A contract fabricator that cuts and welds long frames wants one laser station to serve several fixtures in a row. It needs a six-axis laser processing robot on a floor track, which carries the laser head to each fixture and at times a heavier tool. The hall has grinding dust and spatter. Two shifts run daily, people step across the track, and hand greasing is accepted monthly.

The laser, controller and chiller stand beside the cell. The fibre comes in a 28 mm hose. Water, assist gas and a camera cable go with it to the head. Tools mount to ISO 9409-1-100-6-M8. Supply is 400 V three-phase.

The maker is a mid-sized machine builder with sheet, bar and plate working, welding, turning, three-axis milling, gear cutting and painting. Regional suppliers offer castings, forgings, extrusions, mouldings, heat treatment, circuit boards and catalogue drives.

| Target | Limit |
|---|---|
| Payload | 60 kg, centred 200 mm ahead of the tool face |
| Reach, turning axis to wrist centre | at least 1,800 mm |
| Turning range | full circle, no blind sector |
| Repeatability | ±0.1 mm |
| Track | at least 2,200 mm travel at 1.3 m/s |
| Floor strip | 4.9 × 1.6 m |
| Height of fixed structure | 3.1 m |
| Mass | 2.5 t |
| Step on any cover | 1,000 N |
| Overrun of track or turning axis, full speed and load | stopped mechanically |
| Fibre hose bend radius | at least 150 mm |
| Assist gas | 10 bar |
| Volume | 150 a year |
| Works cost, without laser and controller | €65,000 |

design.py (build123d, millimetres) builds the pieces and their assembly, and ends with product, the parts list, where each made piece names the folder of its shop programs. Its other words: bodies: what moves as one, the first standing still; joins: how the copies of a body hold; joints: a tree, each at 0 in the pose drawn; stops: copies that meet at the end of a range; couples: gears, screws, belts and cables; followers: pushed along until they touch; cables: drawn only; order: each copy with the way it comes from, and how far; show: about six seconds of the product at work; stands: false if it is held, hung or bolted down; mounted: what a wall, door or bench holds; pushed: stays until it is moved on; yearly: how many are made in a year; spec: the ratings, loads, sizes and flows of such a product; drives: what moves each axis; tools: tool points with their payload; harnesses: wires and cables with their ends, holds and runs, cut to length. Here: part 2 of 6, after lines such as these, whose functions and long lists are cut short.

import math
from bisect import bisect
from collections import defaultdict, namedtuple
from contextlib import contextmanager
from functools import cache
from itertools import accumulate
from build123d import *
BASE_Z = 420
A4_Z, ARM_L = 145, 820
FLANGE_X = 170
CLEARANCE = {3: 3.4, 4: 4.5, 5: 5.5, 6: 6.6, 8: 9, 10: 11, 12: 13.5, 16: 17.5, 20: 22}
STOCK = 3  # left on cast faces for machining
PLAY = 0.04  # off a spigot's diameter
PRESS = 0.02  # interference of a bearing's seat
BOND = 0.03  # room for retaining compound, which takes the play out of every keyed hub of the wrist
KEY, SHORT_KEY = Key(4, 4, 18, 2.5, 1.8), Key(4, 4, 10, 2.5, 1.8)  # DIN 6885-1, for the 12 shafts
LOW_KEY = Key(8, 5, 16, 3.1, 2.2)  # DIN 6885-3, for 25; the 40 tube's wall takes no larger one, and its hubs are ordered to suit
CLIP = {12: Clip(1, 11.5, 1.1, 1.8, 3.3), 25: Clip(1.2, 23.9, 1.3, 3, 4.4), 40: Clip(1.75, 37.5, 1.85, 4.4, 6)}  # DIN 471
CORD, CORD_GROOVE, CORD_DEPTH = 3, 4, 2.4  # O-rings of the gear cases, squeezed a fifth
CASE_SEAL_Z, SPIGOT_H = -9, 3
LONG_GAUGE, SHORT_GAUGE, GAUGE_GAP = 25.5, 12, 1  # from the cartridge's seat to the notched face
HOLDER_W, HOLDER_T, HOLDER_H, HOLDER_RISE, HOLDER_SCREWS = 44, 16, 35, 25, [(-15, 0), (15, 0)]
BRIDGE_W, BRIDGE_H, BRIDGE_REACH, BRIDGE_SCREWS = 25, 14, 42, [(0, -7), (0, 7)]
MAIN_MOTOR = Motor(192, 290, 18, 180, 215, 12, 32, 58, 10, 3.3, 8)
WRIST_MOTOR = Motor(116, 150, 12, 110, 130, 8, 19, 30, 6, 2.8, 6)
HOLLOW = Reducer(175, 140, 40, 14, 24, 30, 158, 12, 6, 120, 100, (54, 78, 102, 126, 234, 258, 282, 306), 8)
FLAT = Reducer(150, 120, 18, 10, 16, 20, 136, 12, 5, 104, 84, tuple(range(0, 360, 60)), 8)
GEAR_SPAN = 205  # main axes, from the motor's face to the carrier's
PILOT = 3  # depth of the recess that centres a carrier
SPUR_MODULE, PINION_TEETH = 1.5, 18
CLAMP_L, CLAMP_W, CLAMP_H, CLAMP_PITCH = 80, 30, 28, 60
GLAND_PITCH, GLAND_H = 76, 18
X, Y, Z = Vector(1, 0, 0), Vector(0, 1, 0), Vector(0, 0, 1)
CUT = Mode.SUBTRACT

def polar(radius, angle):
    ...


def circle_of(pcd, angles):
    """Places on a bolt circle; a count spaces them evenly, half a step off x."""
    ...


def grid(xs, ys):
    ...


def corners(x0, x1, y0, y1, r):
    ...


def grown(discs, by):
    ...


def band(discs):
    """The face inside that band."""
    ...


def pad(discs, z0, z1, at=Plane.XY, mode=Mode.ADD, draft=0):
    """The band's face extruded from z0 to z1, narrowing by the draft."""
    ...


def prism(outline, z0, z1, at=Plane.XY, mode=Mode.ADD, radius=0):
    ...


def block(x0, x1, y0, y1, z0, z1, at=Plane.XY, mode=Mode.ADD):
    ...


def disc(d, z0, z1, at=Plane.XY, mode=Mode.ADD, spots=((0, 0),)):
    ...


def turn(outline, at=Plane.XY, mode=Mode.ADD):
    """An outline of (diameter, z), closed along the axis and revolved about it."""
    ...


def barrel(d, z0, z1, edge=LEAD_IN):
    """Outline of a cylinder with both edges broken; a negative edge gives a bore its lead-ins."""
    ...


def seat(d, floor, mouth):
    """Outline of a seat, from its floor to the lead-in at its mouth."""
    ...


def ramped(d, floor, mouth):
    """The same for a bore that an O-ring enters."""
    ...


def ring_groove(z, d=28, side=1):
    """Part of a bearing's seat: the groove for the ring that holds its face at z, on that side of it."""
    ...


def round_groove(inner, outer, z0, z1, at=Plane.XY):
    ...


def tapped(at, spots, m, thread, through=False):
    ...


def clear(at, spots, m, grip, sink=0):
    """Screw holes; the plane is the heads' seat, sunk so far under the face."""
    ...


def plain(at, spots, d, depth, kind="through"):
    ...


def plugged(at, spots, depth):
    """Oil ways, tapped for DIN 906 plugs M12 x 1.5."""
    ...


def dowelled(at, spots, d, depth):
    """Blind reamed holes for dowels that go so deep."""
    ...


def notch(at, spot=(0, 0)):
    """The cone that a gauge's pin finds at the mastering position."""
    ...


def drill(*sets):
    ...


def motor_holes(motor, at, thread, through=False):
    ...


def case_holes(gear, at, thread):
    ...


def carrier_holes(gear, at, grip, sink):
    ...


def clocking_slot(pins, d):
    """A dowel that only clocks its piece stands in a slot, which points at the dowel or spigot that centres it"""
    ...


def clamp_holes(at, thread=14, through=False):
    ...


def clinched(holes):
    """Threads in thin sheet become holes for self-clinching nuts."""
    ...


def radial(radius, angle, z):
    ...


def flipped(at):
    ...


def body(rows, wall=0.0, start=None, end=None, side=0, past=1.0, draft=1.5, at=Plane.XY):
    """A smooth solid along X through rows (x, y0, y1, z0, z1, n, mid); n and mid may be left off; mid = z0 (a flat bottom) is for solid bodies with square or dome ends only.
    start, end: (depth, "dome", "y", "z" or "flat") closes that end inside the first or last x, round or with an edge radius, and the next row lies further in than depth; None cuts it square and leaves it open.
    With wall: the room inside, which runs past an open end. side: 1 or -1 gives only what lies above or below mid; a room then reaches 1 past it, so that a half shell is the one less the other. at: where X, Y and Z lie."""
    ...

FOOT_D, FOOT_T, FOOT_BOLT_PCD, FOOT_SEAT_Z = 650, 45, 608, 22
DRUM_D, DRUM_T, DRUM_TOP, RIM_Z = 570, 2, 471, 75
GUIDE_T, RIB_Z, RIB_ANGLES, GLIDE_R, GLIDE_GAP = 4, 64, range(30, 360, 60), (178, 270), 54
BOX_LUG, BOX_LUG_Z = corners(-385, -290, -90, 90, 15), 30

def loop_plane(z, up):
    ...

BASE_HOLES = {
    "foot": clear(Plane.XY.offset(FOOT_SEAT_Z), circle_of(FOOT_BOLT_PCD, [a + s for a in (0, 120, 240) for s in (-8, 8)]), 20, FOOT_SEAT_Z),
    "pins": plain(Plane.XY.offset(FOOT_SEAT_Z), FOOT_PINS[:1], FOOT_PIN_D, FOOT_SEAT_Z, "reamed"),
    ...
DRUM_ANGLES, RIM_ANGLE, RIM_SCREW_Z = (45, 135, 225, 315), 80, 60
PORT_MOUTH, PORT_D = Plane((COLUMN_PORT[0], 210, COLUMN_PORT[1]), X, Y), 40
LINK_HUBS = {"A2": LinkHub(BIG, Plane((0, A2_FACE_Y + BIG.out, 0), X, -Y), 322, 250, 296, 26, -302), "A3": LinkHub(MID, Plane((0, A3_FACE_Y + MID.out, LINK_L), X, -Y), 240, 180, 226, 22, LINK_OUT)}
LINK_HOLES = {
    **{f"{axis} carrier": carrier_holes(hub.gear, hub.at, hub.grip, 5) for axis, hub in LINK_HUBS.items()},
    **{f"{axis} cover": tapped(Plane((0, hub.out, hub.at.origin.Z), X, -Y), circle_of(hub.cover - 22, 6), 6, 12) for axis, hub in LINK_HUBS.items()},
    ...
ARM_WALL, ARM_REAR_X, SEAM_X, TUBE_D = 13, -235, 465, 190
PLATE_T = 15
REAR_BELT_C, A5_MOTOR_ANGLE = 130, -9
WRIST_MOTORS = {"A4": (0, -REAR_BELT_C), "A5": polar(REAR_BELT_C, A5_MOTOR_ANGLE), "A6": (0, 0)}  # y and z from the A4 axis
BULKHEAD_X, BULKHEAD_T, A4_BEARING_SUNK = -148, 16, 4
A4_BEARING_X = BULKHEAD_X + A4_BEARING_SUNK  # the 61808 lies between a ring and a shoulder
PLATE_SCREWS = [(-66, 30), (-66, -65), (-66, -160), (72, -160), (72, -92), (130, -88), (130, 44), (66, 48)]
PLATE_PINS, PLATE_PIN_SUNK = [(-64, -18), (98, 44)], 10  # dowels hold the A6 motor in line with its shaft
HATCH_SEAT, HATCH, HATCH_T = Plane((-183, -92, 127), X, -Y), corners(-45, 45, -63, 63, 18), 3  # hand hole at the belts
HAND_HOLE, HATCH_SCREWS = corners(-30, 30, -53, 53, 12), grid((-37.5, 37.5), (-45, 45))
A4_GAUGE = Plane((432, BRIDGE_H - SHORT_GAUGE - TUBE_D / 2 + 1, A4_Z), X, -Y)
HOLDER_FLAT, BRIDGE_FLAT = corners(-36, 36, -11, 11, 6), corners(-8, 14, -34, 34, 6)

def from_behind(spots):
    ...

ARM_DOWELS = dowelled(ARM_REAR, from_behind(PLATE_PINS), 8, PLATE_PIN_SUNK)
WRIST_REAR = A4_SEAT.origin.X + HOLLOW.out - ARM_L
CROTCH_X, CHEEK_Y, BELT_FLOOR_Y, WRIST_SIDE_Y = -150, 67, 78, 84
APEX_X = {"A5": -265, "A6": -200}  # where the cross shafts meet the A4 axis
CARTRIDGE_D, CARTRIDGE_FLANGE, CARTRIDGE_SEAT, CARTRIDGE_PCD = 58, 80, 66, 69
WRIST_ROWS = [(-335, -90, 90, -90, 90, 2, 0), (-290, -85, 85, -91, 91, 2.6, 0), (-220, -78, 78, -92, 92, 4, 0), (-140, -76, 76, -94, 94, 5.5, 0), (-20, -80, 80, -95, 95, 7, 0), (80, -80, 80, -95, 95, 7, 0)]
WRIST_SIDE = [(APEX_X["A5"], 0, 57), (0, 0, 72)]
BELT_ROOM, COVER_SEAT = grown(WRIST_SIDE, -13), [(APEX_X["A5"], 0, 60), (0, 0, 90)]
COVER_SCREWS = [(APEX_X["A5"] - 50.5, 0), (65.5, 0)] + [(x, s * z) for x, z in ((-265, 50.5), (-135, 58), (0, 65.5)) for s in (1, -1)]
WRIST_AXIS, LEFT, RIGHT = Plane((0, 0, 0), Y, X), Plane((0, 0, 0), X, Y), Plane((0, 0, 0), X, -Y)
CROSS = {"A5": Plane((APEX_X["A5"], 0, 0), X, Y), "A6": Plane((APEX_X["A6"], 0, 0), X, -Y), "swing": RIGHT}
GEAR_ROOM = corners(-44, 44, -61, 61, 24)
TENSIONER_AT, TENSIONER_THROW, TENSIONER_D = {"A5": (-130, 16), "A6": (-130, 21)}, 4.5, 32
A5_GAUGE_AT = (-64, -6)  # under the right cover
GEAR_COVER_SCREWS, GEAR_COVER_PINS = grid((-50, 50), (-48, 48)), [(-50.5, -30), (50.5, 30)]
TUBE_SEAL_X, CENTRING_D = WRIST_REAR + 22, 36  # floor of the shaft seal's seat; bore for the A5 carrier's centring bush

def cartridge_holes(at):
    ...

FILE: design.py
WRIST_HOLES = {
    "A4 carrier": carrier_holes(HOLLOW, WRIST_AXIS.offset(WRIST_REAR - HOLLOW.out), 27, 5)._replace(seat=17),  # the heads lie in the oil, on bonded seals
    "A5 carrier": carrier_holes(FLAT, LEFT.offset(CHEEK_Y - FLAT.out), BELT_FLOOR_Y - CHEEK_Y, 0),
    "A5": cartridge_holes(CROSS["A5"]),
    "A6": cartridge_holes(CROSS["A6"]),
    "left": tapped(LEFT.offset(WRIST_SIDE_Y), COVER_SCREWS, 4, 10),
    "right": tapped(RIGHT.offset(WRIST_SIDE_Y), COVER_SCREWS, 4, 10),
    **{f"{axis} tensioner": tapped(side.offset(BELT_FLOOR_Y), [TENSIONER_AT[axis]], 5, BELT_FLOOR_Y - CHEEK_Y, True) for axis, side in (("A5", LEFT), ("A6", RIGHT))},
    "A5 gauge": tapped(RIGHT.offset(BELT_FLOOR_Y), [A5_GAUGE_AT], 8, BELT_FLOOR_Y - CHEEK_Y, True),
    "A4 notch": notch(RIGHT.offset(TUBE_D / 2 - 1), (A4_GAUGE.origin.X + BRIDGE_REACH - ARM_L, 0)),
    "cover pins": dowelled(WRIST_AXIS.offset(CROTCH_X), GEAR_COVER_PINS, 6, 6),
    "gear cover": tapped(WRIST_AXIS.offset(CROTCH_X), GEAR_COVER_SCREWS, 5, 12),
    **{use: plugged(Plane((-232, 0, 79 * up.Z), X, up), [(0, 0)], 19) for use, up in (("fill", Z), ("drain", -Z))},
}


@cache
def wrist_outside():
    with BuildPart() as wrist:
        add(body(WRIST_ROWS, end=(80, "z"), at=Plane.XZ))
        turn([(0, WRIST_REAR - PILOT - 6), (TUBE_D - 2, WRIST_REAR - PILOT - 1), (TUBE_D - 2, -332), (160, -312)], WRIST_AXIS)
        for side in (LEFT, RIGHT):
            pad(grown(WRIST_SIDE, 3), 0, WRIST_SIDE_Y + STOCK, side, draft=1.5)
    return wrist.part


@cache
def wrist_core():
    with BuildPart() as core:
        block(CROTCH_X + STOCK, 120, STOCK - CHEEK_Y, CHEEK_Y - STOCK, -110, 110)
        pad(GEAR_ROOM, WRIST_REAR + 30, CROTCH_X + 10, WRIST_AXIS)
    return core.part


def make_wrist_body():
    with BuildPart() as wrist:
        add(wrist_outside())
        add(wrist_core(), mode=CUT)
        pad(corners(CROTCH_X, 130, -CHEEK_Y, CHEEK_Y, 10), -100, 100, mode=CUT)
        turn([(36, WRIST_REAR + 32), (36, TUBE_SEAL_X), (40, TUBE_SEAL_X), (40, WRIST_REAR + 12)] + seat(47 - PRESS, WRIST_REAR + 12, WRIST_REAR) + seat(HOLLOW.face, WRIST_REAR, WRIST_REAR - PILOT)
             + [(200, WRIST_REAR - PILOT), (200, WRIST_REAR - 15)], WRIST_AXIS, CUT)
        for side in (LEFT, RIGHT):
            pad(COVER_SEAT, WRIST_SIDE_Y, WRIST_SIDE_Y + 20, side, CUT)
            pad(BELT_ROOM, BELT_FLOOR_Y, WRIST_SIDE_Y, side, CUT)
        for axis in APEX_X:
            turn(ramped(CARTRIDGE_D, 42, CARTRIDGE_SEAT) + [(CARTRIDGE_FLANGE + 1, CARTRIDGE_SEAT), (CARTRIDGE_FLANGE + 1, BELT_FLOOR_Y)], CROSS[axis], CUT)
        turn([(94, CHEEK_Y - 1), (94, CHEEK_Y + 2)] + seat(100 + BOND, CHEEK_Y + 2, BELT_FLOOR_Y), RIGHT, CUT)  # bearing 61816, bonded, as warm aluminium lets a press fit go
        turn(seat(CENTRING_D, CHEEK_Y - 1, BELT_FLOOR_Y), LEFT, CUT)
        drill(*WRIST_HOLES.values())
    return wrist.part


SWING_D, SWING_LEFT, SWING_ROOM_D, NOSE_BEARING_X, NOSE_MOUTH_X = 166, 64, 92, 50, 63
A5_SEAT = LEFT.offset(CHEEK_Y - FLAT.out)
A6_SEAT = WRIST_AXIS.offset(135)
A6_GAUGE = Plane((123, -74, 0), X, -Y)
# The nose runs from the A5 barrel, between the fork's cheeks, out to the round A6 seat
NOSE_ROWS = [(0, -81, 81, -60, 60, 5, 0), (50, -81, 81, -61, 61, 4, 0), (90, -79, 79, -63, 63, 2.8, 0), (112, -77.5, 77.5, -70, 70, 2.15, 0), (132, -76, 76, -76, 76, 2, 0), (142, -76, 76, -76, 76, 2, 0)]
NOSE_ROOM, NOSE_ROOM_X = [(0, -20, 42), (0, 20, 42)], 82
SWING_HOLES = {"A5 case": case_holes(FLAT, A5_SEAT, 12), "A6 case": case_holes(FLAT, A6_SEAT, 12), "swing": cartridge_holes(RIGHT),
               "A5 notch": notch(RIGHT.offset(CARTRIDGE_SEAT), A5_GAUGE_AT), "A6 gauge": tapped(A6_GAUGE, BRIDGE_SCREWS, 4, 9)._replace(depth=11),
               **{use: plugged(Plane(up * SWING_D / 2, X, up), [(0, 0)], 39) for use, up in (("fill", Z), ("drain", -Z))}, "nose": plugged(Plane((96, 0, -79), X, -Z), [(0, 0)], 18)}


@cache
def swing_outside():
    with BuildPart() as swing:
        turn([(SWING_D - 26, -CARTRIDGE_SEAT - STOCK), (SWING_D - 4, -CARTRIDGE_SEAT + 8), (SWING_D, 0), (SWING_D - 3, SWING_LEFT + STOCK)], LEFT)
        add(body(NOSE_ROWS, at=Plane.XZ))
        turn([(100, 5), (200, 0), (200, 15)], A6_SEAT, CUT)
        pad(corners(-8, 12, -15, 15, 4), -10, STOCK, A6_GAUGE, draft=3)
    return swing.part


@cache
def swing_cores():
    with BuildPart() as cores:
        turn([(48, -100), (50, -69), (50, -44), (SWING_ROOM_D - 8, -44), (SWING_ROOM_D, -40), (SWING_ROOM_D, 31), (112, 31), (112, 50), (144, 50), (144, 67), (142, 100)], LEFT)
        pad(NOSE_ROOM, NOSE_ROOM_X, 112, WRIST_AXIS)
        turn([(76, 86), (112, 119), (112, 190), (4, 200)], WRIST_AXIS)
    return cores.part


def make_swing_housing():
    with BuildPart() as swing:
        add(swing_outside())
        add(swing_cores(), mode=CUT)
        shroud = SWING_LEFT - A5_SEAT.origin.Y
        turn(ramped(FLAT.body, -FLAT.depth - 1, 0) + [(FLAT.d + 2, 0), (FLAT.d + 2, shroud), (176, shroud), (176, shroud + 10)], A5_SEAT, CUT)
        turn(ramped(CARTRIDGE_D, 42, CARTRIDGE_SEAT) + [(176, CARTRIDGE_SEAT), (176, CARTRIDGE_SEAT + 10)], RIGHT, CUT)
        turn(ramped(FLAT.body, -FLAT.depth - 1, 0) + [(160, 0), (160, 10)], A6_SEAT, CUT)
        turn([(24, 40), (24, NOSE_BEARING_X), (28 - PRESS, NOSE_BEARING_X), *ring_groove(NOSE_BEARING_X + 8), (28 - PRESS, NOSE_MOUTH_X), (32, NOSE_MOUTH_X), (32, 90)], WRIST_AXIS, CUT)
        pad(BRIDGE_FLAT, 0, 10, A6_GAUGE, CUT)
        drill(*SWING_HOLES.values())
    return swing.part


# ---------------------------------------------------------------- gears

BACKLASH = 0.1
PRESSURE = math.radians(20)


def gap_angle(module, teeth, radius):
    """Half the angle of an involute tooth gap at that radius."""
    roll = math.acos(min(module * teeth / 2 * math.cos(PRESSURE) / radius, 1))
    return (math.pi / 2 + BACKLASH / module) / teeth - (math.tan(PRESSURE) - PRESSURE) + math.tan(roll) - roll


def spur_face(module, teeth):
    """A hobbed wheel with a gap on +x."""
    pitch_r, tip_r, nose, sunk = module * teeth / 2, module * (teeth / 2 + 1), 0.2 * module, 1.05 * module
    land = math.pi * module / 4 + BACKLASH / 2 - sunk * math.tan(PRESSURE) - nose / math.cos(PRESSURE)
    flank = []
    for slope in map(math.radians, (0, 25, 45, 60, 70)):
        shift = sunk * math.tan(slope)
        x, y = shift + nose * math.sin(slope), pitch_r - sunk - nose * math.cos(slope)
        flank.append((math.hypot(x, y), math.atan2(x, y) - (shift - land) / pitch_r))
    flank += [(r, gap_angle(module, teeth, r)) for r in [flank[-1][0] + (tip_r - flank[-1][0]) * f for f in (0.2, 0.55, 1)]]
    edges = []
    for k in range(teeth):
        left, right, following = ([polar(r, math.degrees(s * a) + 360 * n / teeth) for r, a in flank] for s, n in ((-1, k), (1, k), (-1, k + 1)))
        edges += [Edge.make_spline([Vector(p) for p in side]) for side in (left, right)]
        edges += [Edge.make_line(left[0], right[0]), Edge.make_three_point_arc(right[-1], polar(tip_r, 360 * (k + 0.5) / teeth), following[-1])]
    return Face(Wire(edges))


def key_for(d, from_end=math.inf):
    return LOW_KEY if d > 12 else KEY if from_end > 10 else SHORT_KEY


def keyway(bore, z0, z1, width=None, proud=None):
    width, proud = width or key_for(bore).w, proud or key_for(bore).proud
    block(0, bore / 2 + proud, -width / 2, width / 2, z0, z1, mode=CUT)


# Input pinion of A1, A2 and A3, from the motor's face
PINION_TEETH_Z, PINION_SCREW_Z = (GEAR_SPAN - 22, GEAR_SPAN - 2), GEAR_SPAN - 11
PINION_OUTSIDE = barrel(50, 5, 76, 1)[:3] + [(22, 89), (22, PINION_TEETH_Z[0] - 8), (30, PINION_TEETH_Z[0]), (30, PINION_TEETH_Z[1] - 1), (28, PINION_TEETH_Z[1])]
PINION_BORE = MAIN_MOTOR.shaft + 0.02
PINION_INSIDE = seat(PINION_BORE, MAIN_MOTOR.shaft_l, 5)[::-1] + [(9, MAIN_MOTOR.shaft_l), (9, PINION_SCREW_Z), (14, PINION_SCREW_Z), (14, PINION_TEETH_Z[1])]


def make_input_pinion():
    with BuildPart() as pinion:
        extrude(Plane.XY.offset(PINION_TEETH_Z[0] - 10) * spur_face(SPUR_MODULE, PINION_TEETH), 32, dir=Z)
        disc(60, 0, PINION_TEETH_Z[0] - 10)
        turn([(d + 0.01 * (d == 30), z) for d, z in PINION_OUTSIDE], mode=Mode.INTERSECT)
        turn(PINION_INSIDE, mode=CUT)
        keyway(MAIN_MOTOR.shaft, 5, MAIN_MOTOR.shaft_l - 5, MAIN_MOTOR.key, MAIN_MOTOR.key_proud)
    return pinion.part


MITRE_MODULE, MITRE_TEETH, MITRE_FACE, MITRE_FRONT, MITRE_BACK = 3, 17, 10, 21, 42
SHIM_T, SHIM_D = 0.5, {12: 18, 25: 30}  # a pack at each end of the hub: leaves moved from one to the other set the mounting distance
HUB_FRONT, HUB_BACK = MITRE_FRONT + SHIM_T, MITRE_BACK - SHIM_T
MITRE_CONE = MITRE_MODULE * MITRE_TEETH / math.sqrt(2)
MITRE_TOE = 1 - MITRE_FACE / MITRE_CONE
MITRE_ADDENDUM, MITRE_DEDENDUM, MITRE_ROOT_R = 2.4, 3.2, 1.5


def on_back_cone(across, height, share=1.0):
    return Vector((MITRE_CONE + height) / math.sqrt(2), across, (MITRE_CONE - height) / math.sqrt(2)) * share


def mitre_gap():
    """Half a tooth gap at the heel, as (across, height): three points of the root fillet, then three of the flank."""
    radii = [MITRE_CONE + h for h in (MITRE_ROOT_R - MITRE_DEDENDUM, 0.6, MITRE_ADDENDUM + 0.6)]
    flank = [(r * math.sin(a := gap_angle(MITRE_MODULE, MITRE_TEETH * math.sqrt(2), r)), r * math.cos(a) - MITRE_CONE) for r in radii]
    u, h = flank[0][0] - MITRE_ROOT_R, flank[0][1]
    return [(u + du, h + dh) for du, dh in circle_of(2 * MITRE_ROOT_R, (-90, -45, 0))], flank


def mitre_blank(bore):
    cone = [on_back_cone(0, h, share) for h, share in ((MITRE_ADDENDUM, MITRE_TOE), (MITRE_ADDENDUM, 1), (-6, 1))]
    dish, collar = 2 * (cone[0].X + cone[0].Z - HUB_FRONT), bore + key_for(bore).w + 1
    return [(dish, HUB_FRONT), *((2 * p.X, p.Z) for p in cone), (36, cone[2].Z), (36, MITRE_BACK - 2), (collar, MITRE_BACK - 2), (collar, HUB_BACK)]


def mitre_gear(bore):
    root, flank = mitre_gap()
    sections = []
    for share in (MITRE_TOE - 0.05, 1.05):
        arcs = [Edge.make_three_point_arc(*(on_back_cone(s * u, h, share) for u, h in arc)) for arc in (root, flank) for s in (1, -1)]
        lines = [Edge.make_line(on_back_cone(u, h, share), on_back_cone(-u, h, share)) for u, h in (root[0], flank[2])]
        sections.append(Wire(arcs + lines))
    gap = Solid.make_loft(sections, ruled=True)
    with BuildPart() as gear:
        turn(mitre_blank(bore))
        add([gap.rotate(Axis.Z, 360 * k / MITRE_TEETH) for k in range(MITRE_TEETH)], mode=CUT)
        turn(barrel(bore + BOND, HUB_FRONT, HUB_BACK, -0.3), mode=CUT)
        keyway(bore, HUB_FRONT, HUB_BACK)
    return gear.part


def make_mitre_gear():
    return mitre_gear(12)


def make_hollow_mitre_gear():
    return mitre_gear(25)


# ---------------------------------------------------------------- wrist shafts

# clips: the face that a circlip holds, and the side of it on which the ring lies; keys: their middles
Shaft = namedtuple("Shaft", "d bore z0 z1 clips keys")
REAR_PULLEY_X = {"A4": BULKHEAD_X, "A5": -179}  # front faces
PULLEY_L = 22
MOTOR_X = ARM_REAR_X - PLATE_T
A5_APEX, A6_APEX, OUTPUT_X = ARM_L + APEX_X["A5"], ARM_L + APEX_X["A6"], ARM_L + WRIST_REAR
A4_TUBE = Shaft(40, 28, -176, OUTPUT_X - 10, [(BULKHEAD_X - PULLEY_L, -1), (A4_BEARING_X + 7, 1)], [BULKHEAD_X - 9, 430])
A5_TUBE = Shaft(25, 15, -204.5, A5_APEX - 17.5, [(REAR_PULLEY_X["A5"] - PULLEY_L, -1), (REAR_PULLEY_X["A5"], 1), (OUTPUT_X, -1), (A5_APEX - MITRE_FRONT, 1)], [REAR_PULLEY_X["A5"] - 11, A5_APEX - 32])
A6_BEARING_X = ARM_L + CROTCH_X - 10
A6_SHAFT = Shaft(12, 0, -219, A6_BEARING_X + 11.5, [(A6_APEX - MITRE_BACK, -1), (A6_APEX - MITRE_FRONT, 1), (A6_BEARING_X, -1), (A6_BEARING_X + 8, 1)], [-212, A6_APEX - 31.5])
STEADY_X, STEADY_L = 155, 20  # a bush in the A5 tube halves the A6 shaft's span: it whirls at 11000 rpm, and runs at 4300
CROSS_SHAFT = Shaft(12, 0, 18, 103, [(MITRE_FRONT, -1), (BELT_FLOOR_Y + PULLEY_L, 1)], [31.5, BELT_FLOOR_Y + 11])
A5_STUB = Shaft(12, 0, 35, 103, [(BELT_FLOOR_Y, -1), (BELT_FLOOR_Y + PULLEY_L, 1)], [48, BELT_FLOOR_Y + 11])
A6_STUB = Shaft(12, 0, 18, 148, [(MITRE_FRONT, -1), (MITRE_BACK, 1), (NOSE_BEARING_X, -1), (NOSE_BEARING_X + 8, 1)], [31.5, 135])


def clip_groove(d, face, side):
    return CLIP[d].groove, *sorted((face, face + side * CLIP[d].slot))


def groove_and_seats(d, clips, keys, start=-math.inf):
    for root, z0, z1 in (clip_groove(d, *c) for c in clips):
        with BuildSketch(Plane.XY.offset(z0)) as ring:
            Circle(d / 2 + 0.5)
            Circle(root / 2, mode=CUT)
        extrude(ring.sketch, z1 - z0, mode=CUT)
    for z in keys:
        k = key_for(d, z - start)
        with BuildSketch(Plane((d / 2 - k.sunk, 0, z), Z, X)) as slot:
            SlotOverall(k.length, k.w)
        extrude(slot.sketch, k.sunk, mode=CUT)


def needle_seats(s):
    """In each end of a tube, from the mouth inward."""
    d, depth = (32 if s == A4_TUBE else 16) - 2 * PRESS, 14
    return {end: seat(d, end - out * depth, end)[::-1] for out, end in ((1, s.z1), (-1, s.z0))}


def shaft(s):
    with BuildPart() as part:
        turn(barrel(s.d, s.z0, s.z1))
        if s.bore:
            disc(s.bore, s.z0, s.z1, mode=CUT)
            for outline in needle_seats(s).values():
                turn(outline, mode=CUT)
        groove_and_seats(s.d, s.clips, s.keys, s.z0)
    return part.part


def make_a4_tube():
    return shaft(A4_TUBE)


def make_a5_tube():
    return shaft(A5_TUBE)


def make_a6_shaft():
    return shaft(A6_SHAFT)


def make_cross_shaft():
    return shaft(CROSS_SHAFT)


def make_a5_input_shaft():
    return shaft(A5_STUB)


def make_a6_input_shaft():
    return shaft(A6_STUB)


PULLEY_SCREW_Z = 43


def pulley_hub_outlines(axis):
    end = REAR_PULLEY_X[axis] - MOTOR_X
    outside = barrel(34, 4, end - PULLEY_L) + [(25, end - PULLEY_L)] + barrel(25, 0, end + 3.5)[2:]
    return outside, seat(WRIST_MOTOR.shaft, WRIST_MOTOR.shaft_l, 4)[::-1] + [(6.6, WRIST_MOTOR.shaft_l), (6.6, PULLEY_SCREW_Z), (11, PULLEY_SCREW_Z), (11, end + 3.5)], end


def pulley_hub(axis):
    outside, inside, end = pulley_hub_outlines(axis)
    with BuildPart() as hub:
        turn(outside)
        turn(inside, mode=CUT)
        keyway(WRIST_MOTOR.shaft, 4, WRIST_MOTOR.shaft_l - 4, WRIST_MOTOR.key, WRIST_MOTOR.key_proud)
        groove_and_seats(25, [(end, 1)], [end - PULLEY_L / 2])
    return hub.part


def make_a4_pulley_hub():
    return pulley_hub("A4")


def make_a5_pulley_hub():
    return pulley_hub("A5")


SLEEVE_L = A5_APEX - MITRE_BACK - OUTPUT_X - 12
SLEEVE_D, SLEEVE_BORE = 30, 25 + 2 * BOND  # hardened and plunge ground: a lip seal 30 x 40 runs on it
SLEEVE = barrel(SLEEVE_D, 0, SLEEVE_L, 0.8), barrel(SLEEVE_BORE, 0, SLEEVE_L, -0.3)
BUSH_H, BUSH_SPIGOT, BUSH_SEAL_Z, BUSH_GROOVE = 9, 5.5, 2, (21.7, -4, -2)
CENTRING_BUSH = (barrel(24.03, -BUSH_SPIGOT, 0)[:2] + [(24.03, 0)] + barrel(CENTRING_D + 3 * PRESS, 0, BUSH_H),
                 barrel(17, -BUSH_SPIGOT, 0, -0.3)[:2] + [(17, BUSH_SEAL_Z)] + seat(24, BUSH_SEAL_Z, BUSH_H))
CARTRIDGE_SEAL_Z = 56
CARTRIDGE = (barrel(CARTRIDGE_D - PLAY, MITRE_BACK + 1, 0)[:2] + [(CARTRIDGE_D - PLAY, CARTRIDGE_SEAT)] + barrel(CARTRIDGE_FLANGE + PRESS, CARTRIDGE_SEAT, BELT_FLOOR_Y, 0.3),
             seat(28 - PRESS, MITRE_BACK + 8, MITRE_BACK + 1)[::-1] + [(22, MITRE_BACK + 8), (22, CARTRIDGE_SEAL_Z), (24, CARTRIDGE_SEAL_Z), (24, BELT_FLOOR_Y - 8)] + seat(28 - PRESS, BELT_FLOOR_Y - 8, BELT_FLOOR_Y))
CARTRIDGE_GROOVE = CARTRIDGE_D - 2 * CORD_DEPTH, *(CARTRIDGE_SEAT + CASE_SEAL_Z + side * CORD_GROOVE / 2 for side in (-1, 1))
CARTRIDGE_HOLES = clear(Plane.XY.offset(CARTRIDGE_SEAT + 7.5), circle_of(CARTRIDGE_PCD, 4), 4, 7.5, 4.5)


def turned(outside, inside=None, *holes):
    with BuildPart() as part:
        turn(outside)
        if inside:
            turn(inside, mode=CUT)
        drill(*holes)
    return part.part


def make_gear_sleeve():
    return turned(*SLEEVE)


def make_bearing_cartridge():
    with BuildPart() as part:
        add(turned(*CARTRIDGE, CARTRIDGE_HOLES))
        round_groove(CARTRIDGE_GROOVE[0], CARTRIDGE_D, *CARTRIDGE_GROOVE[1:])
    return part.part


def make_centring_bush():
    with BuildPart() as bush:
        add(turned(*CENTRING_BUSH))
        round_groove(BUSH_GROOVE[0], CENTRING_D, *BUSH_GROOVE[1:])
    return bush.part


# ---------------------------------------------------------------- flange, plates and covers

# ISO 9409-1-100-6-M8, with the tool's face on z = 0
TOOL_D, TOOL_PCD, TOOL_RECESS, TOOL_T, FLANGE_CLOCK = 125, 100, 63, 15, 15
TOOL_SCREWS, TOOL_PIN = circle_of(TOOL_PCD, range(0, 360, 60)), [(0, TOOL_PCD / 2)]
TOOL_FLANGE = barrel(TOOL_D, -TOOL_T - PILOT, 0), seat(FLAT.face, -TOOL_T, -TOOL_T - PILOT)[::-1], seat(TOOL_RECESS, -6, 0)
TOOL_HOLES = {"tool": tapped(Plane.XY, TOOL_SCREWS, 8, 10)._replace(depth=12), "pin": plain(Plane.XY, TOOL_PIN, 8, TOOL_T + PILOT, "reamed"),
              "carrier": clear(Plane.XY.offset(-8.5), circle_of(FLAT.out_pcd, [a + FLANGE_CLOCK for a in FLAT.out_angles]), 8, TOOL_T - 8.5, 8.5)}
TOOL_NOTCH = notch(radial(TOOL_D / 2, 180, A6_GAUGE.origin.X + BRIDGE_REACH - FLANGE_X))


def make_tool_flange():
    with BuildPart() as flange:
        turn(TOOL_FLANGE[0])
        for recess in TOOL_FLANGE[1:]:
            turn(recess, mode=CUT)
        drill(*TOOL_HOLES.values(), TOOL_NOTCH)
    return flange.part


COUPLING_SCREW = 13.5  # its clamp screws lie so far off the axis
PLATE_OUTLINE, PLATE_CORNER = [(-77, -192), (83, -192), (83, -104), (188, -96), (188, 52), (78, 66), (-77, 66)], 16
PLATE_HOLES = {"arm": clear(flipped(Plane.XY), from_behind(PLATE_SCREWS), 6, PLATE_T),
               "A6": motor_holes(WRIST_MOTOR, flipped(Plane.XY), PLATE_T, True),
               "clip": tapped(Plane((-20, PLATE_OUTLINE[0][1], PLATE_T / 2), X, -Y), [(0, 0)], 6, 12),
               "coupling": tapped(Plane((PLATE_OUTLINE[0][0], COUPLING_SCREW, 9), Y, -X), [(0, 0)], 6, 8, True)._replace(depth=42)}  # for the key of the coupling's clamp screw
PLATE_BORE, PLATE_RECESS, PLATE_NUT_Z = 80, SPIGOT_H + 0.5, 6.5
PIN_SLOT = clocking_slot(PLATE_PINS, ARM_DOWELS.d)
BELT_TAKE_UP = (2, -3)  # a belt motor slides in to take its belt and out to tension it, on screws in slots with captive nuts


def motor_slots(axis, spots, width, longer=0):
    along = Vector(WRIST_MOTORS[axis]) / REAR_BELT_C
    return [[(*tuple(Vector(spot) + along * (REAR_BELT_C + by + math.copysign(longer, by)))[:2], width / 2) for by in BELT_TAKE_UP] for spot in spots]


SPIGOT_SLOTS, PULLEY_SLOTS, SCREW_SLOTS, NUT_SLOTS = ([slot for axis in REAR_PULLEY_X for slot in motor_slots(axis, *sizes)] for sizes in (
    ([(0, 0)], WRIST_MOTOR.spigot + 2 * PLAY), ([(0, 0)], PLATE_BORE), (PLATE_HOLES["A6"].spots, CLEARANCE[8]), (PLATE_HOLES["A6"].spots, 13.3, 1)))


def make_motor_plate():
    with BuildPart() as plate:
        prism(PLATE_OUTLINE, 0, PLATE_T, radius=PLATE_CORNER)
        turn([(PLATE_BORE, PLATE_T), (PLATE_BORE, PLATE_RECESS)] + seat(WRIST_MOTOR.spigot, PLATE_RECESS, 0), mode=CUT)
        for slots, z0, z1 in ((SPIGOT_SLOTS, 0, PLATE_RECESS), ([*PULLEY_SLOTS, *SCREW_SLOTS, PIN_SLOT], 0, PLATE_T), (NUT_SLOTS, PLATE_NUT_Z, PLATE_T)):
            for slot in slots:
                pad(slot, z0, z1, mode=CUT)
        disc(ARM_DOWELS.d, 0, PLATE_T, mode=CUT, spots=PLATE_PINS[:1])
        drill(*PLATE_HOLES.values())
    return plate.part


HATCH_HOLES = clear(Plane.XY.offset(HATCH_T), HATCH_SCREWS, 4, HATCH_T)


def make_belt_hatch():
    with BuildPart() as hatch:
        pad(HATCH, 0, HATCH_T)
        drill(HATCH_HOLES)
    return hatch.part


HOLDER_HOLES = {"screws": clear(Plane.XY.offset(HOLDER_H), HOLDER_SCREWS, 5, HOLDER_H), "gauge": tapped(Plane((0, HOLDER_T / 2, HOLDER_RISE), X, Y), [(0, 0)], 8, HOLDER_T, True)}
BRIDGE_X, BRIDGE_RELIEF = (-7, 11, BRIDGE_REACH + 10), 4  # heel, end of the foot, tip
BRIDGE_HOLES = {"screws": clear(Plane.XY.offset(BRIDGE_H - 2), BRIDGE_SCREWS, 4, BRIDGE_H - 2, 2), "gauge": tapped(Plane.XY.offset(BRIDGE_H), [(BRIDGE_REACH, 0)], 8, BRIDGE_H - BRIDGE_RELIEF, True)}
# The A6 bridge steps down in front of the reducer's flange, so that the head's collimator clears its cartridge
STEP_X, STEP_DROP, STEP_TOP, STEP_SEAT = (23, 31), 10, 15, TOOL_D / 2 + SHORT_GAUGE + A6_GAUGE.origin.Y
STEP_HOLES = {"screws": BRIDGE_HOLES["screws"]._replace(sink=3), "gauge": tapped(Plane.XY.offset(STEP_SEAT), [(BRIDGE_REACH, 0)], 8, STEP_SEAT + STEP_DROP, True)}


def make_gauge_holder():
    with BuildPart() as holder:
        block(-HOLDER_W / 2, HOLDER_W / 2, -HOLDER_T / 2, HOLDER_T / 2, 0, HOLDER_H)
        drill(*HOLDER_HOLES.values())
    return holder.part


def make_gauge_bridge():
    heel, foot, tip = BRIDGE_X
    with BuildPart() as bridge:
        block(heel, tip, -BRIDGE_W / 2, BRIDGE_W / 2, 0, BRIDGE_H)
        block(foot, tip, -BRIDGE_W / 2, BRIDGE_W / 2, 0, BRIDGE_RELIEF, mode=CUT)
        drill(*BRIDGE_HOLES.values())
    return bridge.part


def make_stepped_bridge():
    (heel, foot, tip), (back, front) = BRIDGE_X, STEP_X
    with BuildPart() as bridge:
        prism([(heel, 0), (foot, 0), (foot, BRIDGE_RELIEF), (back, BRIDGE_RELIEF), (back, -STEP_DROP), (tip, -STEP_DROP), (tip, STEP_SEAT), (front, STEP_SEAT), (front, STEP_TOP), (heel, STEP_TOP)],
              -BRIDGE_W / 2, BRIDGE_W / 2, Plane.XZ)
        drill(*STEP_HOLES.values())
    return bridge.part


COVER_H, COVER_WALL, COVER_SHOULDER, COVER_DRAFT, COVER_BOSS_R, COVER_GRIP = 26, 5, 16, 2, 5.8, 17

COVER_CAP, CAP_RISE, COVER_DISH = (APEX_X["A5"], 0, 39), 3, (0, 0, 52)
COVER_HOLES = clear(Plane.XY.offset(COVER_GRIP), COVER_SCREWS, 4, COVER_GRIP)
COVER_SCALLOPS = [[(x, y, 4), (x, y + math.copysign(8, y), 4) if y else (x + math.copysign(8, x), y, 4)] for x, y in COVER_SCREWS]  # the screws' seats run out through the shoulder
LID_T, LID_OPENING = 1.5, 78  # the round lid in the dish opens onto the belt
LID_THREADS = tapped(Plane.XY.offset(COVER_H - LID_T), circle_of(90, 12), 3, COVER_WALL - LID_T, True)
LID_HOLES = clear(Plane.XY.offset(LID_T), LID_THREADS.spots, 3, LID_T)


def cover_dome(wall=0):
    """The cover's skin, or what lies a wall inside it."""
    with BuildPart() as dome:
        extrude(Plane.XY.offset(-STOCK) * band(grown(WRIST_SIDE, -wall)), STOCK + COVER_H - wall, dir=Z, taper=COVER_DRAFT)
        fillet(dome.edges().group_by(Axis.Z)[-1], COVER_SHOULDER - wall)
        cap = 2 * COVER_CAP[2] - wall
        turn([(cap, 0), (cap - 2 * CAP_RISE, CAP_RISE)], Plane((*COVER_CAP[:2], COVER_H - wall)))
    return dome.part


def wrist_cover_core():
    with BuildPart() as core:
        add(cover_dome(COVER_WALL))
        disc(2 * COVER_BOSS_R, -STOCK, COVER_H, mode=CUT, spots=COVER_SCREWS)
        pad(grown(WRIST_SIDE, -COVER_WALL), -STOCK, -20, draft=3)
    return core.part


def make_wrist_cover():
    with BuildPart() as cover:
        add(cover_dome())
        add(wrist_cover_core(), mode=CUT)
        pad(COVER_SEAT, -STOCK, 0, mode=CUT)
        turn([(LID_OPENING, 0), (LID_OPENING, COVER_H - LID_T), (2 * COVER_DISH[2], COVER_H - LID_T), (2 * COVER_DISH[2], COVER_H)], mode=CUT)
        for scallop in COVER_SCALLOPS:
            pad(scallop, COVER_GRIP, COVER_H, mode=CUT)
        drill(COVER_HOLES, LID_THREADS)
    return cover.part


def make_wrist_lid():
    with BuildPart() as lid:
        disc(2 * COVER_DISH[2] - 2, 0, LID_T)
        drill(LID_HOLES)
    return lid.part


GEAR_COVER, GEAR_COVER_T, GEAR_COVER_BOSS = corners(-57, 57, -68, 68, 24), 6, 40
GEAR_COVER_HOLES = clear(Plane.XY.offset(GEAR_COVER_T), GEAR_COVER_SCREWS, 5, GEAR_COVER_T)
GEAR_COVER_DOWELS = plain(Plane.XY.offset(GEAR_COVER_T), GEAR_COVER_PINS, 6, GEAR_COVER_T, "reamed")
GEAR_COVER_DOWEL, GEAR_COVER_SLOT = GEAR_COVER_DOWELS._replace(spots=GEAR_COVER_PINS[:1]), clocking_slot(GEAR_COVER_PINS, GEAR_COVER_DOWELS.d)
GASKET_T = 0.5
COVER_BEARING_Z = A6_BEARING_X - ARM_L - CROTCH_X - GASKET_T
A5_BUFFERS = tapped(Plane.XY.offset(GEAR_COVER_T), grid([0], (-57, 57)), 6, GEAR_COVER_T, True)


def make_gear_cover():
    with BuildPart() as cover:
        pad(GEAR_COVER, 0, GEAR_COVER_T)
        disc(GEAR_COVER_BOSS, COVER_BEARING_Z - 2, 0)
        turn([(24, COVER_BEARING_Z - 2), (24, COVER_BEARING_Z), (28 - PRESS, COVER_BEARING_Z), *ring_groove(COVER_BEARING_Z + 8), *seat(28 - PRESS, 0, GEAR_COVER_T)[1:]], mode=CUT)
        drill(GEAR_COVER_HOLES, GEAR_COVER_DOWEL, A5_BUFFERS)
        pad(GEAR_COVER_SLOT, 0, GEAR_COVER_T, mode=CUT)
    return cover.part


def make_gear_gasket():
    with BuildPart() as gasket:
        pad(GEAR_COVER, 0, GASKET_T)
        pad(GEAR_ROOM, 0, GASKET_T, mode=CUT)
        drill(GEAR_COVER_HOLES, GEAR_COVER_DOWELS._replace(d=6.3))
    return gasket.part


HUB_COVER_T = 4
HUB_NUTS = {axis: [clinched(clamp_holes(Plane((0, y, HUB_COVER_T), X, Z), HUB_COVER_T, True))] for axis, y in (("A2", 100), ("A3", -50))}
HUB_NUTS["A2"].append(clinched(tapped(Plane.XY.offset(HUB_COVER_T), [(85, 40)], 5, HUB_COVER_T, True)))  # earth stud
HUB_COVER_HOLES = {axis: clear(Plane.XY.offset(HUB_COVER_T), LINK_HOLES[f"{axis} cover"].spots, 6, HUB_COVER_T) for axis in LINK_HUBS}


def make_a2_hub_cover():
    with BuildPart() as cover:
        disc(LINK_HUBS["A2"].cover, 0, HUB_COVER_T)
        drill(HUB_COVER_HOLES["A2"], *HUB_NUTS["A2"])
    return cover.part


def make_a3_hub_cover():
    with BuildPart() as cover:
        disc(LINK_HUBS["A3"].cover, 0, HUB_COVER_T)
        drill(HUB_COVER_HOLES["A3"], *HUB_NUTS["A3"])
    return cover.part


CLAMP_PLATE, CLAMP_PLATE_T = corners(-CLAMP_L / 2, CLAMP_L / 2, -CLAMP_W / 2, CLAMP_W / 2, 3), 3
CLAMP_HOLES, CLAMP_PLATE_HOLES = (clear(Plane.XY.offset(t), circle_of(CLAMP_PITCH, (0, 180)), 6, t) for t in (CLAMP_H, CLAMP_PLATE_T))


def make_clamp_plate():
    with BuildPart() as plate:
        pad(CLAMP_PLATE, 0, CLAMP_PLATE_T)
        drill(CLAMP_PLATE_HOLES)
    return plate.part


def make_clamp_half(d):
    with BuildPart() as half:
        block(-CLAMP_L / 2, CLAMP_L / 2, -CLAMP_W / 2, CLAMP_W / 2, 0, CLAMP_H)
        disc(d, -CLAMP_W, CLAMP_W, Plane.XZ, CUT)
        drill(CLAMP_HOLES)
    return half.part


# ---------------------------------------------------------------- bent sheet

# path: the middle of the sheet in x and y, bent along z; holes: (leg, from its start, z, d); windows and tabs: (leg, from, to, z0, z1)
Sheet = namedtuple("Sheet", "path t r z0 z1 holes windows tabs", defaults=((), (), ()))


def leg_plane(sheet, leg, side=0):
    """On a leg, with x along it and y along z; side 1 is its right face, -1 its left face seen from the left."""
    a, b = (Vector(p) for p in sheet.path[leg:leg + 2])
    at = Plane(a, b - a, (b - a).cross(Z)).offset(side * sheet.t / 2)
    return flipped(at) if side < 0 else at


def leg_screws(sheet, leg, side, m):
    return clear(leg_plane(sheet, leg, side), [(s, side * z) for k, s, z, d in sheet.holes if k == leg and d == CLEARANCE[m]], m, sheet.t)


def leg_threads(sheet, leg, side, m, spots):
    return tapped(leg_plane(sheet, leg, side), [(s, side * z) for s, z in spots], m, sheet.t, True)


def folded(sheet, *threads):
    path = [Vector(p) for p in sheet.path]
    rights = [(b - a).normalized().cross(Z) for a, b in zip(path, path[1:])]
    mitres = [(p + q) / (1 + p.dot(q)) for p, q in zip(rights[:1] + rights, rights + rights[-1:])]
    sides = {s: [p + m * s * sheet.t / 2 for p, m in zip(path, mitres)] for s in (1, -1)}
    with BuildPart() as part:
        with BuildSketch(Plane.XY.offset(sheet.z0)) as profile:
            Polygon(*sides[1], *sides[-1][::-1], align=None)
            for k in range(1, len(path) - 1):
                for s in sides:
                    outer = s * rights[k - 1].cross(rights[k]).Z > 0
                    fillet(profile.vertices().sort_by_distance(sides[s][k])[0], sheet.r + sheet.t * outer)
        extrude(amount=sheet.z1 - sheet.z0, dir=Z)
        for leg, s0, s1, z0, z1 in sheet.tabs:
            block(s0, s1, z0, z1, -sheet.t / 2, sheet.t / 2, leg_plane(sheet, leg))
        for leg, s0, s1, z0, z1 in sheet.windows:
            block(s0, s1, z0, z1, -sheet.t, sheet.t, leg_plane(sheet, leg), CUT)
        for leg, s, z, d in sheet.holes:
            disc(d, -sheet.t, sheet.t, leg_plane(sheet, leg), CUT, [(s, z)])
        drill(*threads)
    return part.part


# Drum round the harness loop
DRUM_GAP, DRUM_RING_T, DRUM_RING_H, DRUM_SCREW_Z = 0.2, 8, 45, 436
DRUM_RING_TOP = DRUM_TOP - 2
ENTRY_Y, ENTRY_Z, DRUM_PORT_D = -100, 250, 70
DRUM_PORT_ANGLE = math.degrees(math.asin(-ENTRY_Y / (DRUM_D / 2)))
DRUM_HOLES = [(s * a, z, CLEARANCE[6]) for s in (1, -1) for a, z in ((RIM_ANGLE, RIM_SCREW_Z), (DRUM_ANGLES[0], DRUM_SCREW_Z))]
DRUM_PORT = [(DRUM_PORT_ANGLE, ENTRY_Z, DRUM_PORT_D)]
RING_HOLES = [tapped(radial(DRUM_D / 2 - DRUM_T, a, DRUM_SCREW_Z), [(0, 0)], 6, DRUM_RING_T + 1, True) for a in DRUM_ANGLES]
Shell = namedtuple("Shell", "r t z0 z1")  # r is the inner radius
DRUM, LINER = Shell(DRUM_D / 2 - DRUM_T, DRUM_T, FOOT_T, DRUM_TOP), Shell(DRUM_D / 2 - DRUM_T - GUIDE_T, GUIDE_T, RIM_Z + 2, DRUM_RING_TOP - DRUM_RING_H - 1)
GLIDE_HOLES = clear(Plane.XY.offset(GUIDE_T), BASE_HOLES["glide floor"].spots, 6, GUIDE_T)


def drum_half(shell, holes):
    with BuildPart() as half:
        with BuildSketch(Plane.XZ.rotated((0, 0, DRUM_GAP - 90))):
            with Locations((shell.r, shell.z0)):
                Rectangle(shell.t, shell.z1 - shell.z0, align=Align.MIN)
        revolve(axis=Axis.Z, revolution_arc=180 - 2 * DRUM_GAP)
        for angle, z, d in holes:
            disc(d, -10, 1, radial(DRUM_D / 2, angle, z), CUT)
    return half.part


def make_front_drum_half():
    return drum_half(DRUM, DRUM_HOLES)


def make_rear_drum_half():
    return drum_half(DRUM, DRUM_HOLES + DRUM_PORT)


def make_front_loop_liner():
    return drum_half(LINER, [])


def make_rear_loop_liner():
    return drum_half(LINER, DRUM_PORT)


def make_glide_floor():
    with BuildPart() as floor:
        add(ring(2 * GLIDE_R[1], 2 * GLIDE_R[0], 0, GUIDE_T))
        block(-60, 60, -GLIDE_GAP / 2, GLIDE_GAP / 2, 0, GUIDE_T, loop_plane(0, Z), CUT)
        drill(GLIDE_HOLES)
    return floor.part


def make_drum_ring():
    with BuildPart() as ring:
        with BuildSketch(Plane.XY.offset(DRUM_RING_TOP - DRUM_RING_H)):
            Circle(DRUM_D / 2 - DRUM_T)
            Circle(DRUM_D / 2 - DRUM_T - DRUM_RING_T, mode=CUT)
        extrude(amount=DRUM_RING_H)
        drill(*RING_HOLES)
    return ring.part


# Junction box, from the middle of its front wall's foot: x backward, y up, z to the base's left
BOX_X, BOX_Z, BOX_DEPTH, BOX_H, BOX_HALF, BOX_LIP = -301.5, 191.5, 167, 117, 170, 22
BOARD_L, BOARD_W, BOARD_T, BOARD_LIFT, BOARD_MIDDLE = 160, 110, 1.6, 12, 80
BOARD_HOLES = grid((-75, 14, 75), (-50, 50))
ENTRY_S = ENTRY_Z - BOX_Z
DATA_SOCKETS = (30, 110)
X30_Z, LID_SCREW_Z = -80, (-140, 0, 140)
BOX_END_T, BOX_GASKET_T, BOX_LID_GAP = 6, 3, 2  # the ends are welded in; the lid squeezes its foam by a third
BOX = Sheet([(BOX_LIP, BOX_H), (0, BOX_H), (0, 0), (BOX_DEPTH, 0), (BOX_DEPTH, BOX_H), (BOX_DEPTH - BOX_LIP, BOX_H)], 3, 4, -BOX_HALF, BOX_HALF,
            [(1, BOX_H - ENTRY_S, ENTRY_Y, 50), *((2, 110, z, CLEARANCE[6]) for z in (-60, 60)), *((3, ENTRY_S + 15, z, 20.5) for z in DATA_SOCKETS)],
            [(3, ENTRY_S - 18, ENTRY_S + 18, X30_Z - 56, X30_Z + 56)])
X30_SCREWS = grid((-16, 16), (-65, 65))  # housing size 24B
BOX_THREADS = {"front": leg_threads(BOX, 0, 1, 4, grid([7], LID_SCREW_Z)), "rear": leg_threads(BOX, 4, 1, 4, grid([BOX_LIP - 7], LID_SCREW_Z)),
               "gland": leg_threads(BOX, 1, -1, 6, grid([BOX_H - ENTRY_S], (ENTRY_Y - GLAND_PITCH / 2, ENTRY_Y + GLAND_PITCH / 2))),
               "board": leg_threads(BOX, 2, -1, 3, [(BOX_DEPTH / 2 + y, BOARD_MIDDLE - x) for x, y in BOARD_HOLES]),
               "earth": leg_threads(BOX, 2, -1, 5, [(110, -152)]),
               "X30": leg_threads(BOX, 3, 1, 4, [(ENTRY_S + s, X30_Z + z) for s, z in X30_SCREWS])}
BOX_THREADS |= {use: clinched(holes) for use, holes in BOX_THREADS.items() if holes.m > BOX.t}
LID_HALF, LID_Y = BOX_HALF + BOX_END_T + 3, BOX_H + 2.5 + BOX_LID_GAP
LID_SCREWS = grid(LID_SCREW_Z, (BOX_LIP - 7, BOX_DEPTH - BOX_LIP + 7))
BOX_LID = Sheet([(LID_HALF, BOX_H - 20), (LID_HALF, LID_Y), (-LID_HALF, LID_Y), (-LID_HALF, BOX_H - 20)], 2, 2, -BOX_DEPTH - 1.5, 1.5, [(1, LID_HALF + s, -z, CLEARANCE[4]) for s, z in LID_SCREWS])
BOX_BRACKET = Sheet([(30, BOX_LUG_Z - BOX_Z + 3), (76, BOX_LUG_Z - BOX_Z + 3), (76, -4.5), (126, -4.5)], 6, 8, -80, 80, [(0, 350 + BOX_X - 30, z, CLEARANCE[8]) for z in (-60, 60)])
BRACKET_THREADS = leg_threads(BOX_BRACKET, 2, -1, 6, grid([110 - 76], (-60, 60)))


def make_junction_box():
    return folded(BOX, *BOX_THREADS.values())


def make_box_end():
    with BuildPart() as end:
        pad(corners(-BOX.t / 2, BOX_DEPTH + BOX.t / 2, -BOX.t / 2, BOX_H + BOX.t / 2, BOX.r + BOX.t), 0, BOX_END_T)
    return end.part


def make_box_gasket():
    with BuildPart() as gasket:
        pad(corners(-BOX_HALF - BOX_END_T, BOX_HALF + BOX_END_T, 5, BOX_DEPTH - 5, 3), 0, BOX_GASKET_T)
        pad(corners(2 - BOX_HALF, BOX_HALF - 2, BOX_LIP, BOX_DEPTH - BOX_LIP, 3), 0, BOX_GASKET_T, mode=CUT)
        disc(CLEARANCE[4], 0, BOX_GASKET_T, mode=CUT, spots=LID_SCREWS)
    return gasket.part


def make_box_lid():
    return folded(BOX_LID)


def make_box_bracket():
    return folded(BOX_BRACKET, BRACKET_THREADS)


def make_resolver_board():
    with BuildPart() as board:
        block(-BOARD_L / 2, BOARD_L / 2, -BOARD_W / 2, BOARD_W / 2, 0, BOARD_T)
        disc(3.2, 0, BOARD_T, mode=CUT, spots=BOARD_HOLES)
    return board.part


# ---------------------------------------------------------------- track, in the product's frame

PANEL_L, PANELS, BED_FAR = 740, 5, 1160
BED_L = PANELS * PANEL_L
BED_NEAR, BED_MID = BED_FAR - BED_L, BED_FAR - BED_L / 2
WORK_TRAVEL, OVERRUN = (-1900, 520), 10  # the controller's limits, and from there to the shock absorbers
TRAVEL = (WORK_TRAVEL[0] - OVERRUN, WORK_TRAVEL[1] + OVERRUN)
SLEEPER, SLEEPER_T, SLEEPER_Y = corners(-750, 565, -95, 95, 6), 20, (840, -60, -960, -1860, -2440)
BEAM_X, BEAM_W, BEAM_H, BEAM_WALL = 340, 200, 300, 6
BEAM_TOP = SLEEPER_T + BEAM_H
RAIL_X, STRIP_W, STRIP_T = 304, 60, 22
RAIL_W, RAIL_H, BLOCK_H = 34, 29, 55
SHOULDER_H = 3  # the seats of rails and rack are milled so deep into 25 bar in the welded bed, which leaves each a shoulder to lie against
SEAT_BARS = 3  # lengths in each seat, which pass over the mill's table one after the other
RAIL_PITCH, RAIL_HOLES = 80, 45
RAIL_L, RAIL_MID = RAIL_PITCH * RAIL_HOLES, BED_MID
BEARER_W, BEARER_H, BEARER_WALL, BAYS = 100, 50, 6, 3 * PANELS
TREAD_Z, TREAD_T = BEAM_TOP + BEARER_H, 2.5
WIDE_TREAD, NARROW_TREAD, NARROW_X = 532, 86, 385
TREAD_SCREW_X, TREAD_SCREW_END = {WIDE_TREAD: (-180, 180), NARROW_TREAD: (0,)}, 27
LUG_L, LUG_W, LUG_H, LUG_PITCH = 24, 4, 1.4, 37
END_T, BUFFER_Z, BUFFER_M, BUFFER_NUT_H = 20, 408.5, 36, 8
CARRIAGE_T, BLOCK_Y, BLOCK_PITCH = 25, (-470, 470), (50, 72)
SEAT_DEPTH, GAUGE_SUNK, GAUGE_SEAT_D = 1, 3, 28  # the carriage's seats are milled into the plate
DECK_Z = BASE_Z + SEAT_DEPTH
CARRIAGE_Z = DECK_Z - CARRIAGE_T
RACK_MODULE, RACK_TEETH, RACK_W, RACK_H, RACK_X, RACK_Z, RACK_SCREWS = 3, 318, 50, 30, 450, 300, 36
RACK_PITCH = math.pi * RACK_MODULE
RACK_L = RACK_TEETH * RACK_PITCH
TRACK_TEETH, TRACK_RATIO = 45, 16
DRIVE_X, DRIVE_Y = RACK_X + RACK_W - RACK_MODULE + RACK_MODULE * TRACK_TEETH / 2, -80
RACK_Y = DRIVE_Y - 83 * RACK_PITCH
FELT_TEETH = 17  # the pinion that greases the rack
FELT_AT = (RACK_X + RACK_W - RACK_MODULE + RACK_MODULE * FELT_TEETH / 2, DRIVE_Y + 16 * RACK_PITCH)
DRIVE_Z, DRIVE_T = CARRIAGE_Z + SEAT_DEPTH, 20
CHAIN_X, CHAIN_ARM_Y, CHAIN_FIXED_Y = -627, 300, -450
TRAY_OUT, TRAY_IN, TRAY_TOP, TRAY_SCREWS, EARTH_X = 48, 65, 90, grid([49], (-60, 60)), -570
POST_W, POST_H, POST_WALL = 140, 2760, 6
POST_Y = BED_FAR + 420  # the trolleys park beyond the robot's travel
BOOM_W, BOOM_H, BOOM_WALL, BOOM_L = 80, 120, 4, 3500
BOOM_Z = POST_H - BOOM_H - 10
# Supply lines: diameter, and the place of each in the head's clamp, on the festoon's saddles and round the fibre in the free bundle
Supply = namedtuple("Supply", "d clamp saddle angle finish")
LINES = {"fibre": Supply(28, 0, -18, None, "black rubber"), "water": Supply(10, 21, 9, -20, "#1c3a26 rubber"), "return": Supply(8, 38, 19, 10, "#1c3a26 rubber"),
         "gas": Supply(6, 47, 27, 35, "#a9c070 plastic"), "video": Supply(5, 54.5, 34, 55, "grey plastic")}
# The fibre is a 12 cable in a protective hose. It lies on a radius of 160, and the trolleys' buffers keep its loops at 150 or more
FIBRE, FIBRE_R, TROLLEY_L, SADDLE_W, SADDLE_DROP, LOOP_SAG = LINES["fibre"], 160, 350, 80, 100, 720
FIBRE_PORTS = [plain(at, [(FIBRE.saddle, side * (BOOM_Z - SADDLE_DROP + FIBRE.d / 2 - (POST_H + SLEEPER_T) / 2))], PORT_D, POST_WALL)  # through the post, to the laser source
               for at, side in ((Plane.XY.offset(POST_W), 1), (flipped(Plane.XY), -1))]
# Two taut steel ropes tie the towing trolley to the carriage, one for each way. They run beside the bed, up the post and along the boom
ROPE_D, SHEAVE_R, SHEAVE_RISE, SHEAVE_STUD = 3, 30, 20, 10
SHEAVE_LUG_W, SHEAVE_LUG_T, SHEAVE_LUG_ENDS = 50, 30, (-50, 25)
ROPE_Z, ROPE_X, RETURN_X = SLEEPER_T + SHEAVE_RISE, -POST_W / 2 - SHEAVE_RISE, SHEAVE_LUG_ENDS[0] - BEAM_X - BEAM_W / 2
TOW_X, TOW_Z = {"home": RETURN_X - SHEAVE_R, "out": -540}, {"home": BOOM_Z + BOOM_H / 2, "out": POST_H - 50}  # each rope's ends, on the carriage and on the trolley
RISER = Plane((ROPE_X - SHEAVE_R, POST_Y, SLEEPER_T - SHEAVE_LUG_ENDS[0]), Z, -Y)
# Each sheave's seat, with x the way the rope comes from the carriage, and the angle that it turns
SHEAVES = {"home": [(Plane((RETURN_X, -2050, ROPE_Z + SHEAVE_RISE), -Y, -Z), -180),
                    (Plane((RETURN_X + 2 * SHEAVE_R, POST_Y - SHEAVE_RISE - SHEAVE_R, SLEEPER_T), Y, Z), -90),
                    (Plane(RISER.origin, X, -Y), 90),
                    (Plane((-POST_W / 2, POST_Y, TOW_Z["home"] - SHEAVE_R), Z, -X), -90)],
           "out": [(Plane((TOW_X["out"] + SHEAVE_R, POST_Y + SHEAVE_LUG_T + SHEAVE_RISE - SHEAVE_R, SLEEPER_T), Y, Z), -90),
                   (Plane(RISER.offset(-SHEAVE_LUG_T).origin, X, Y), -90),
                   (Plane((-POST_W / 2, POST_Y + 45, TOW_Z["out"] + SHEAVE_R), Z, -X), -90),
                   (Plane((-POST_W / 2, -1985, TOW_Z["out"] + SHEAVE_R), -Y, -X), -180)]}
FOOT_SHEAVES, HEAD_SHEAVES = ([SHEAVES[rope][k][0].origin for rope, k in zip(SHEAVES, pair)] for pair in ((1, 0), (3, 2)))
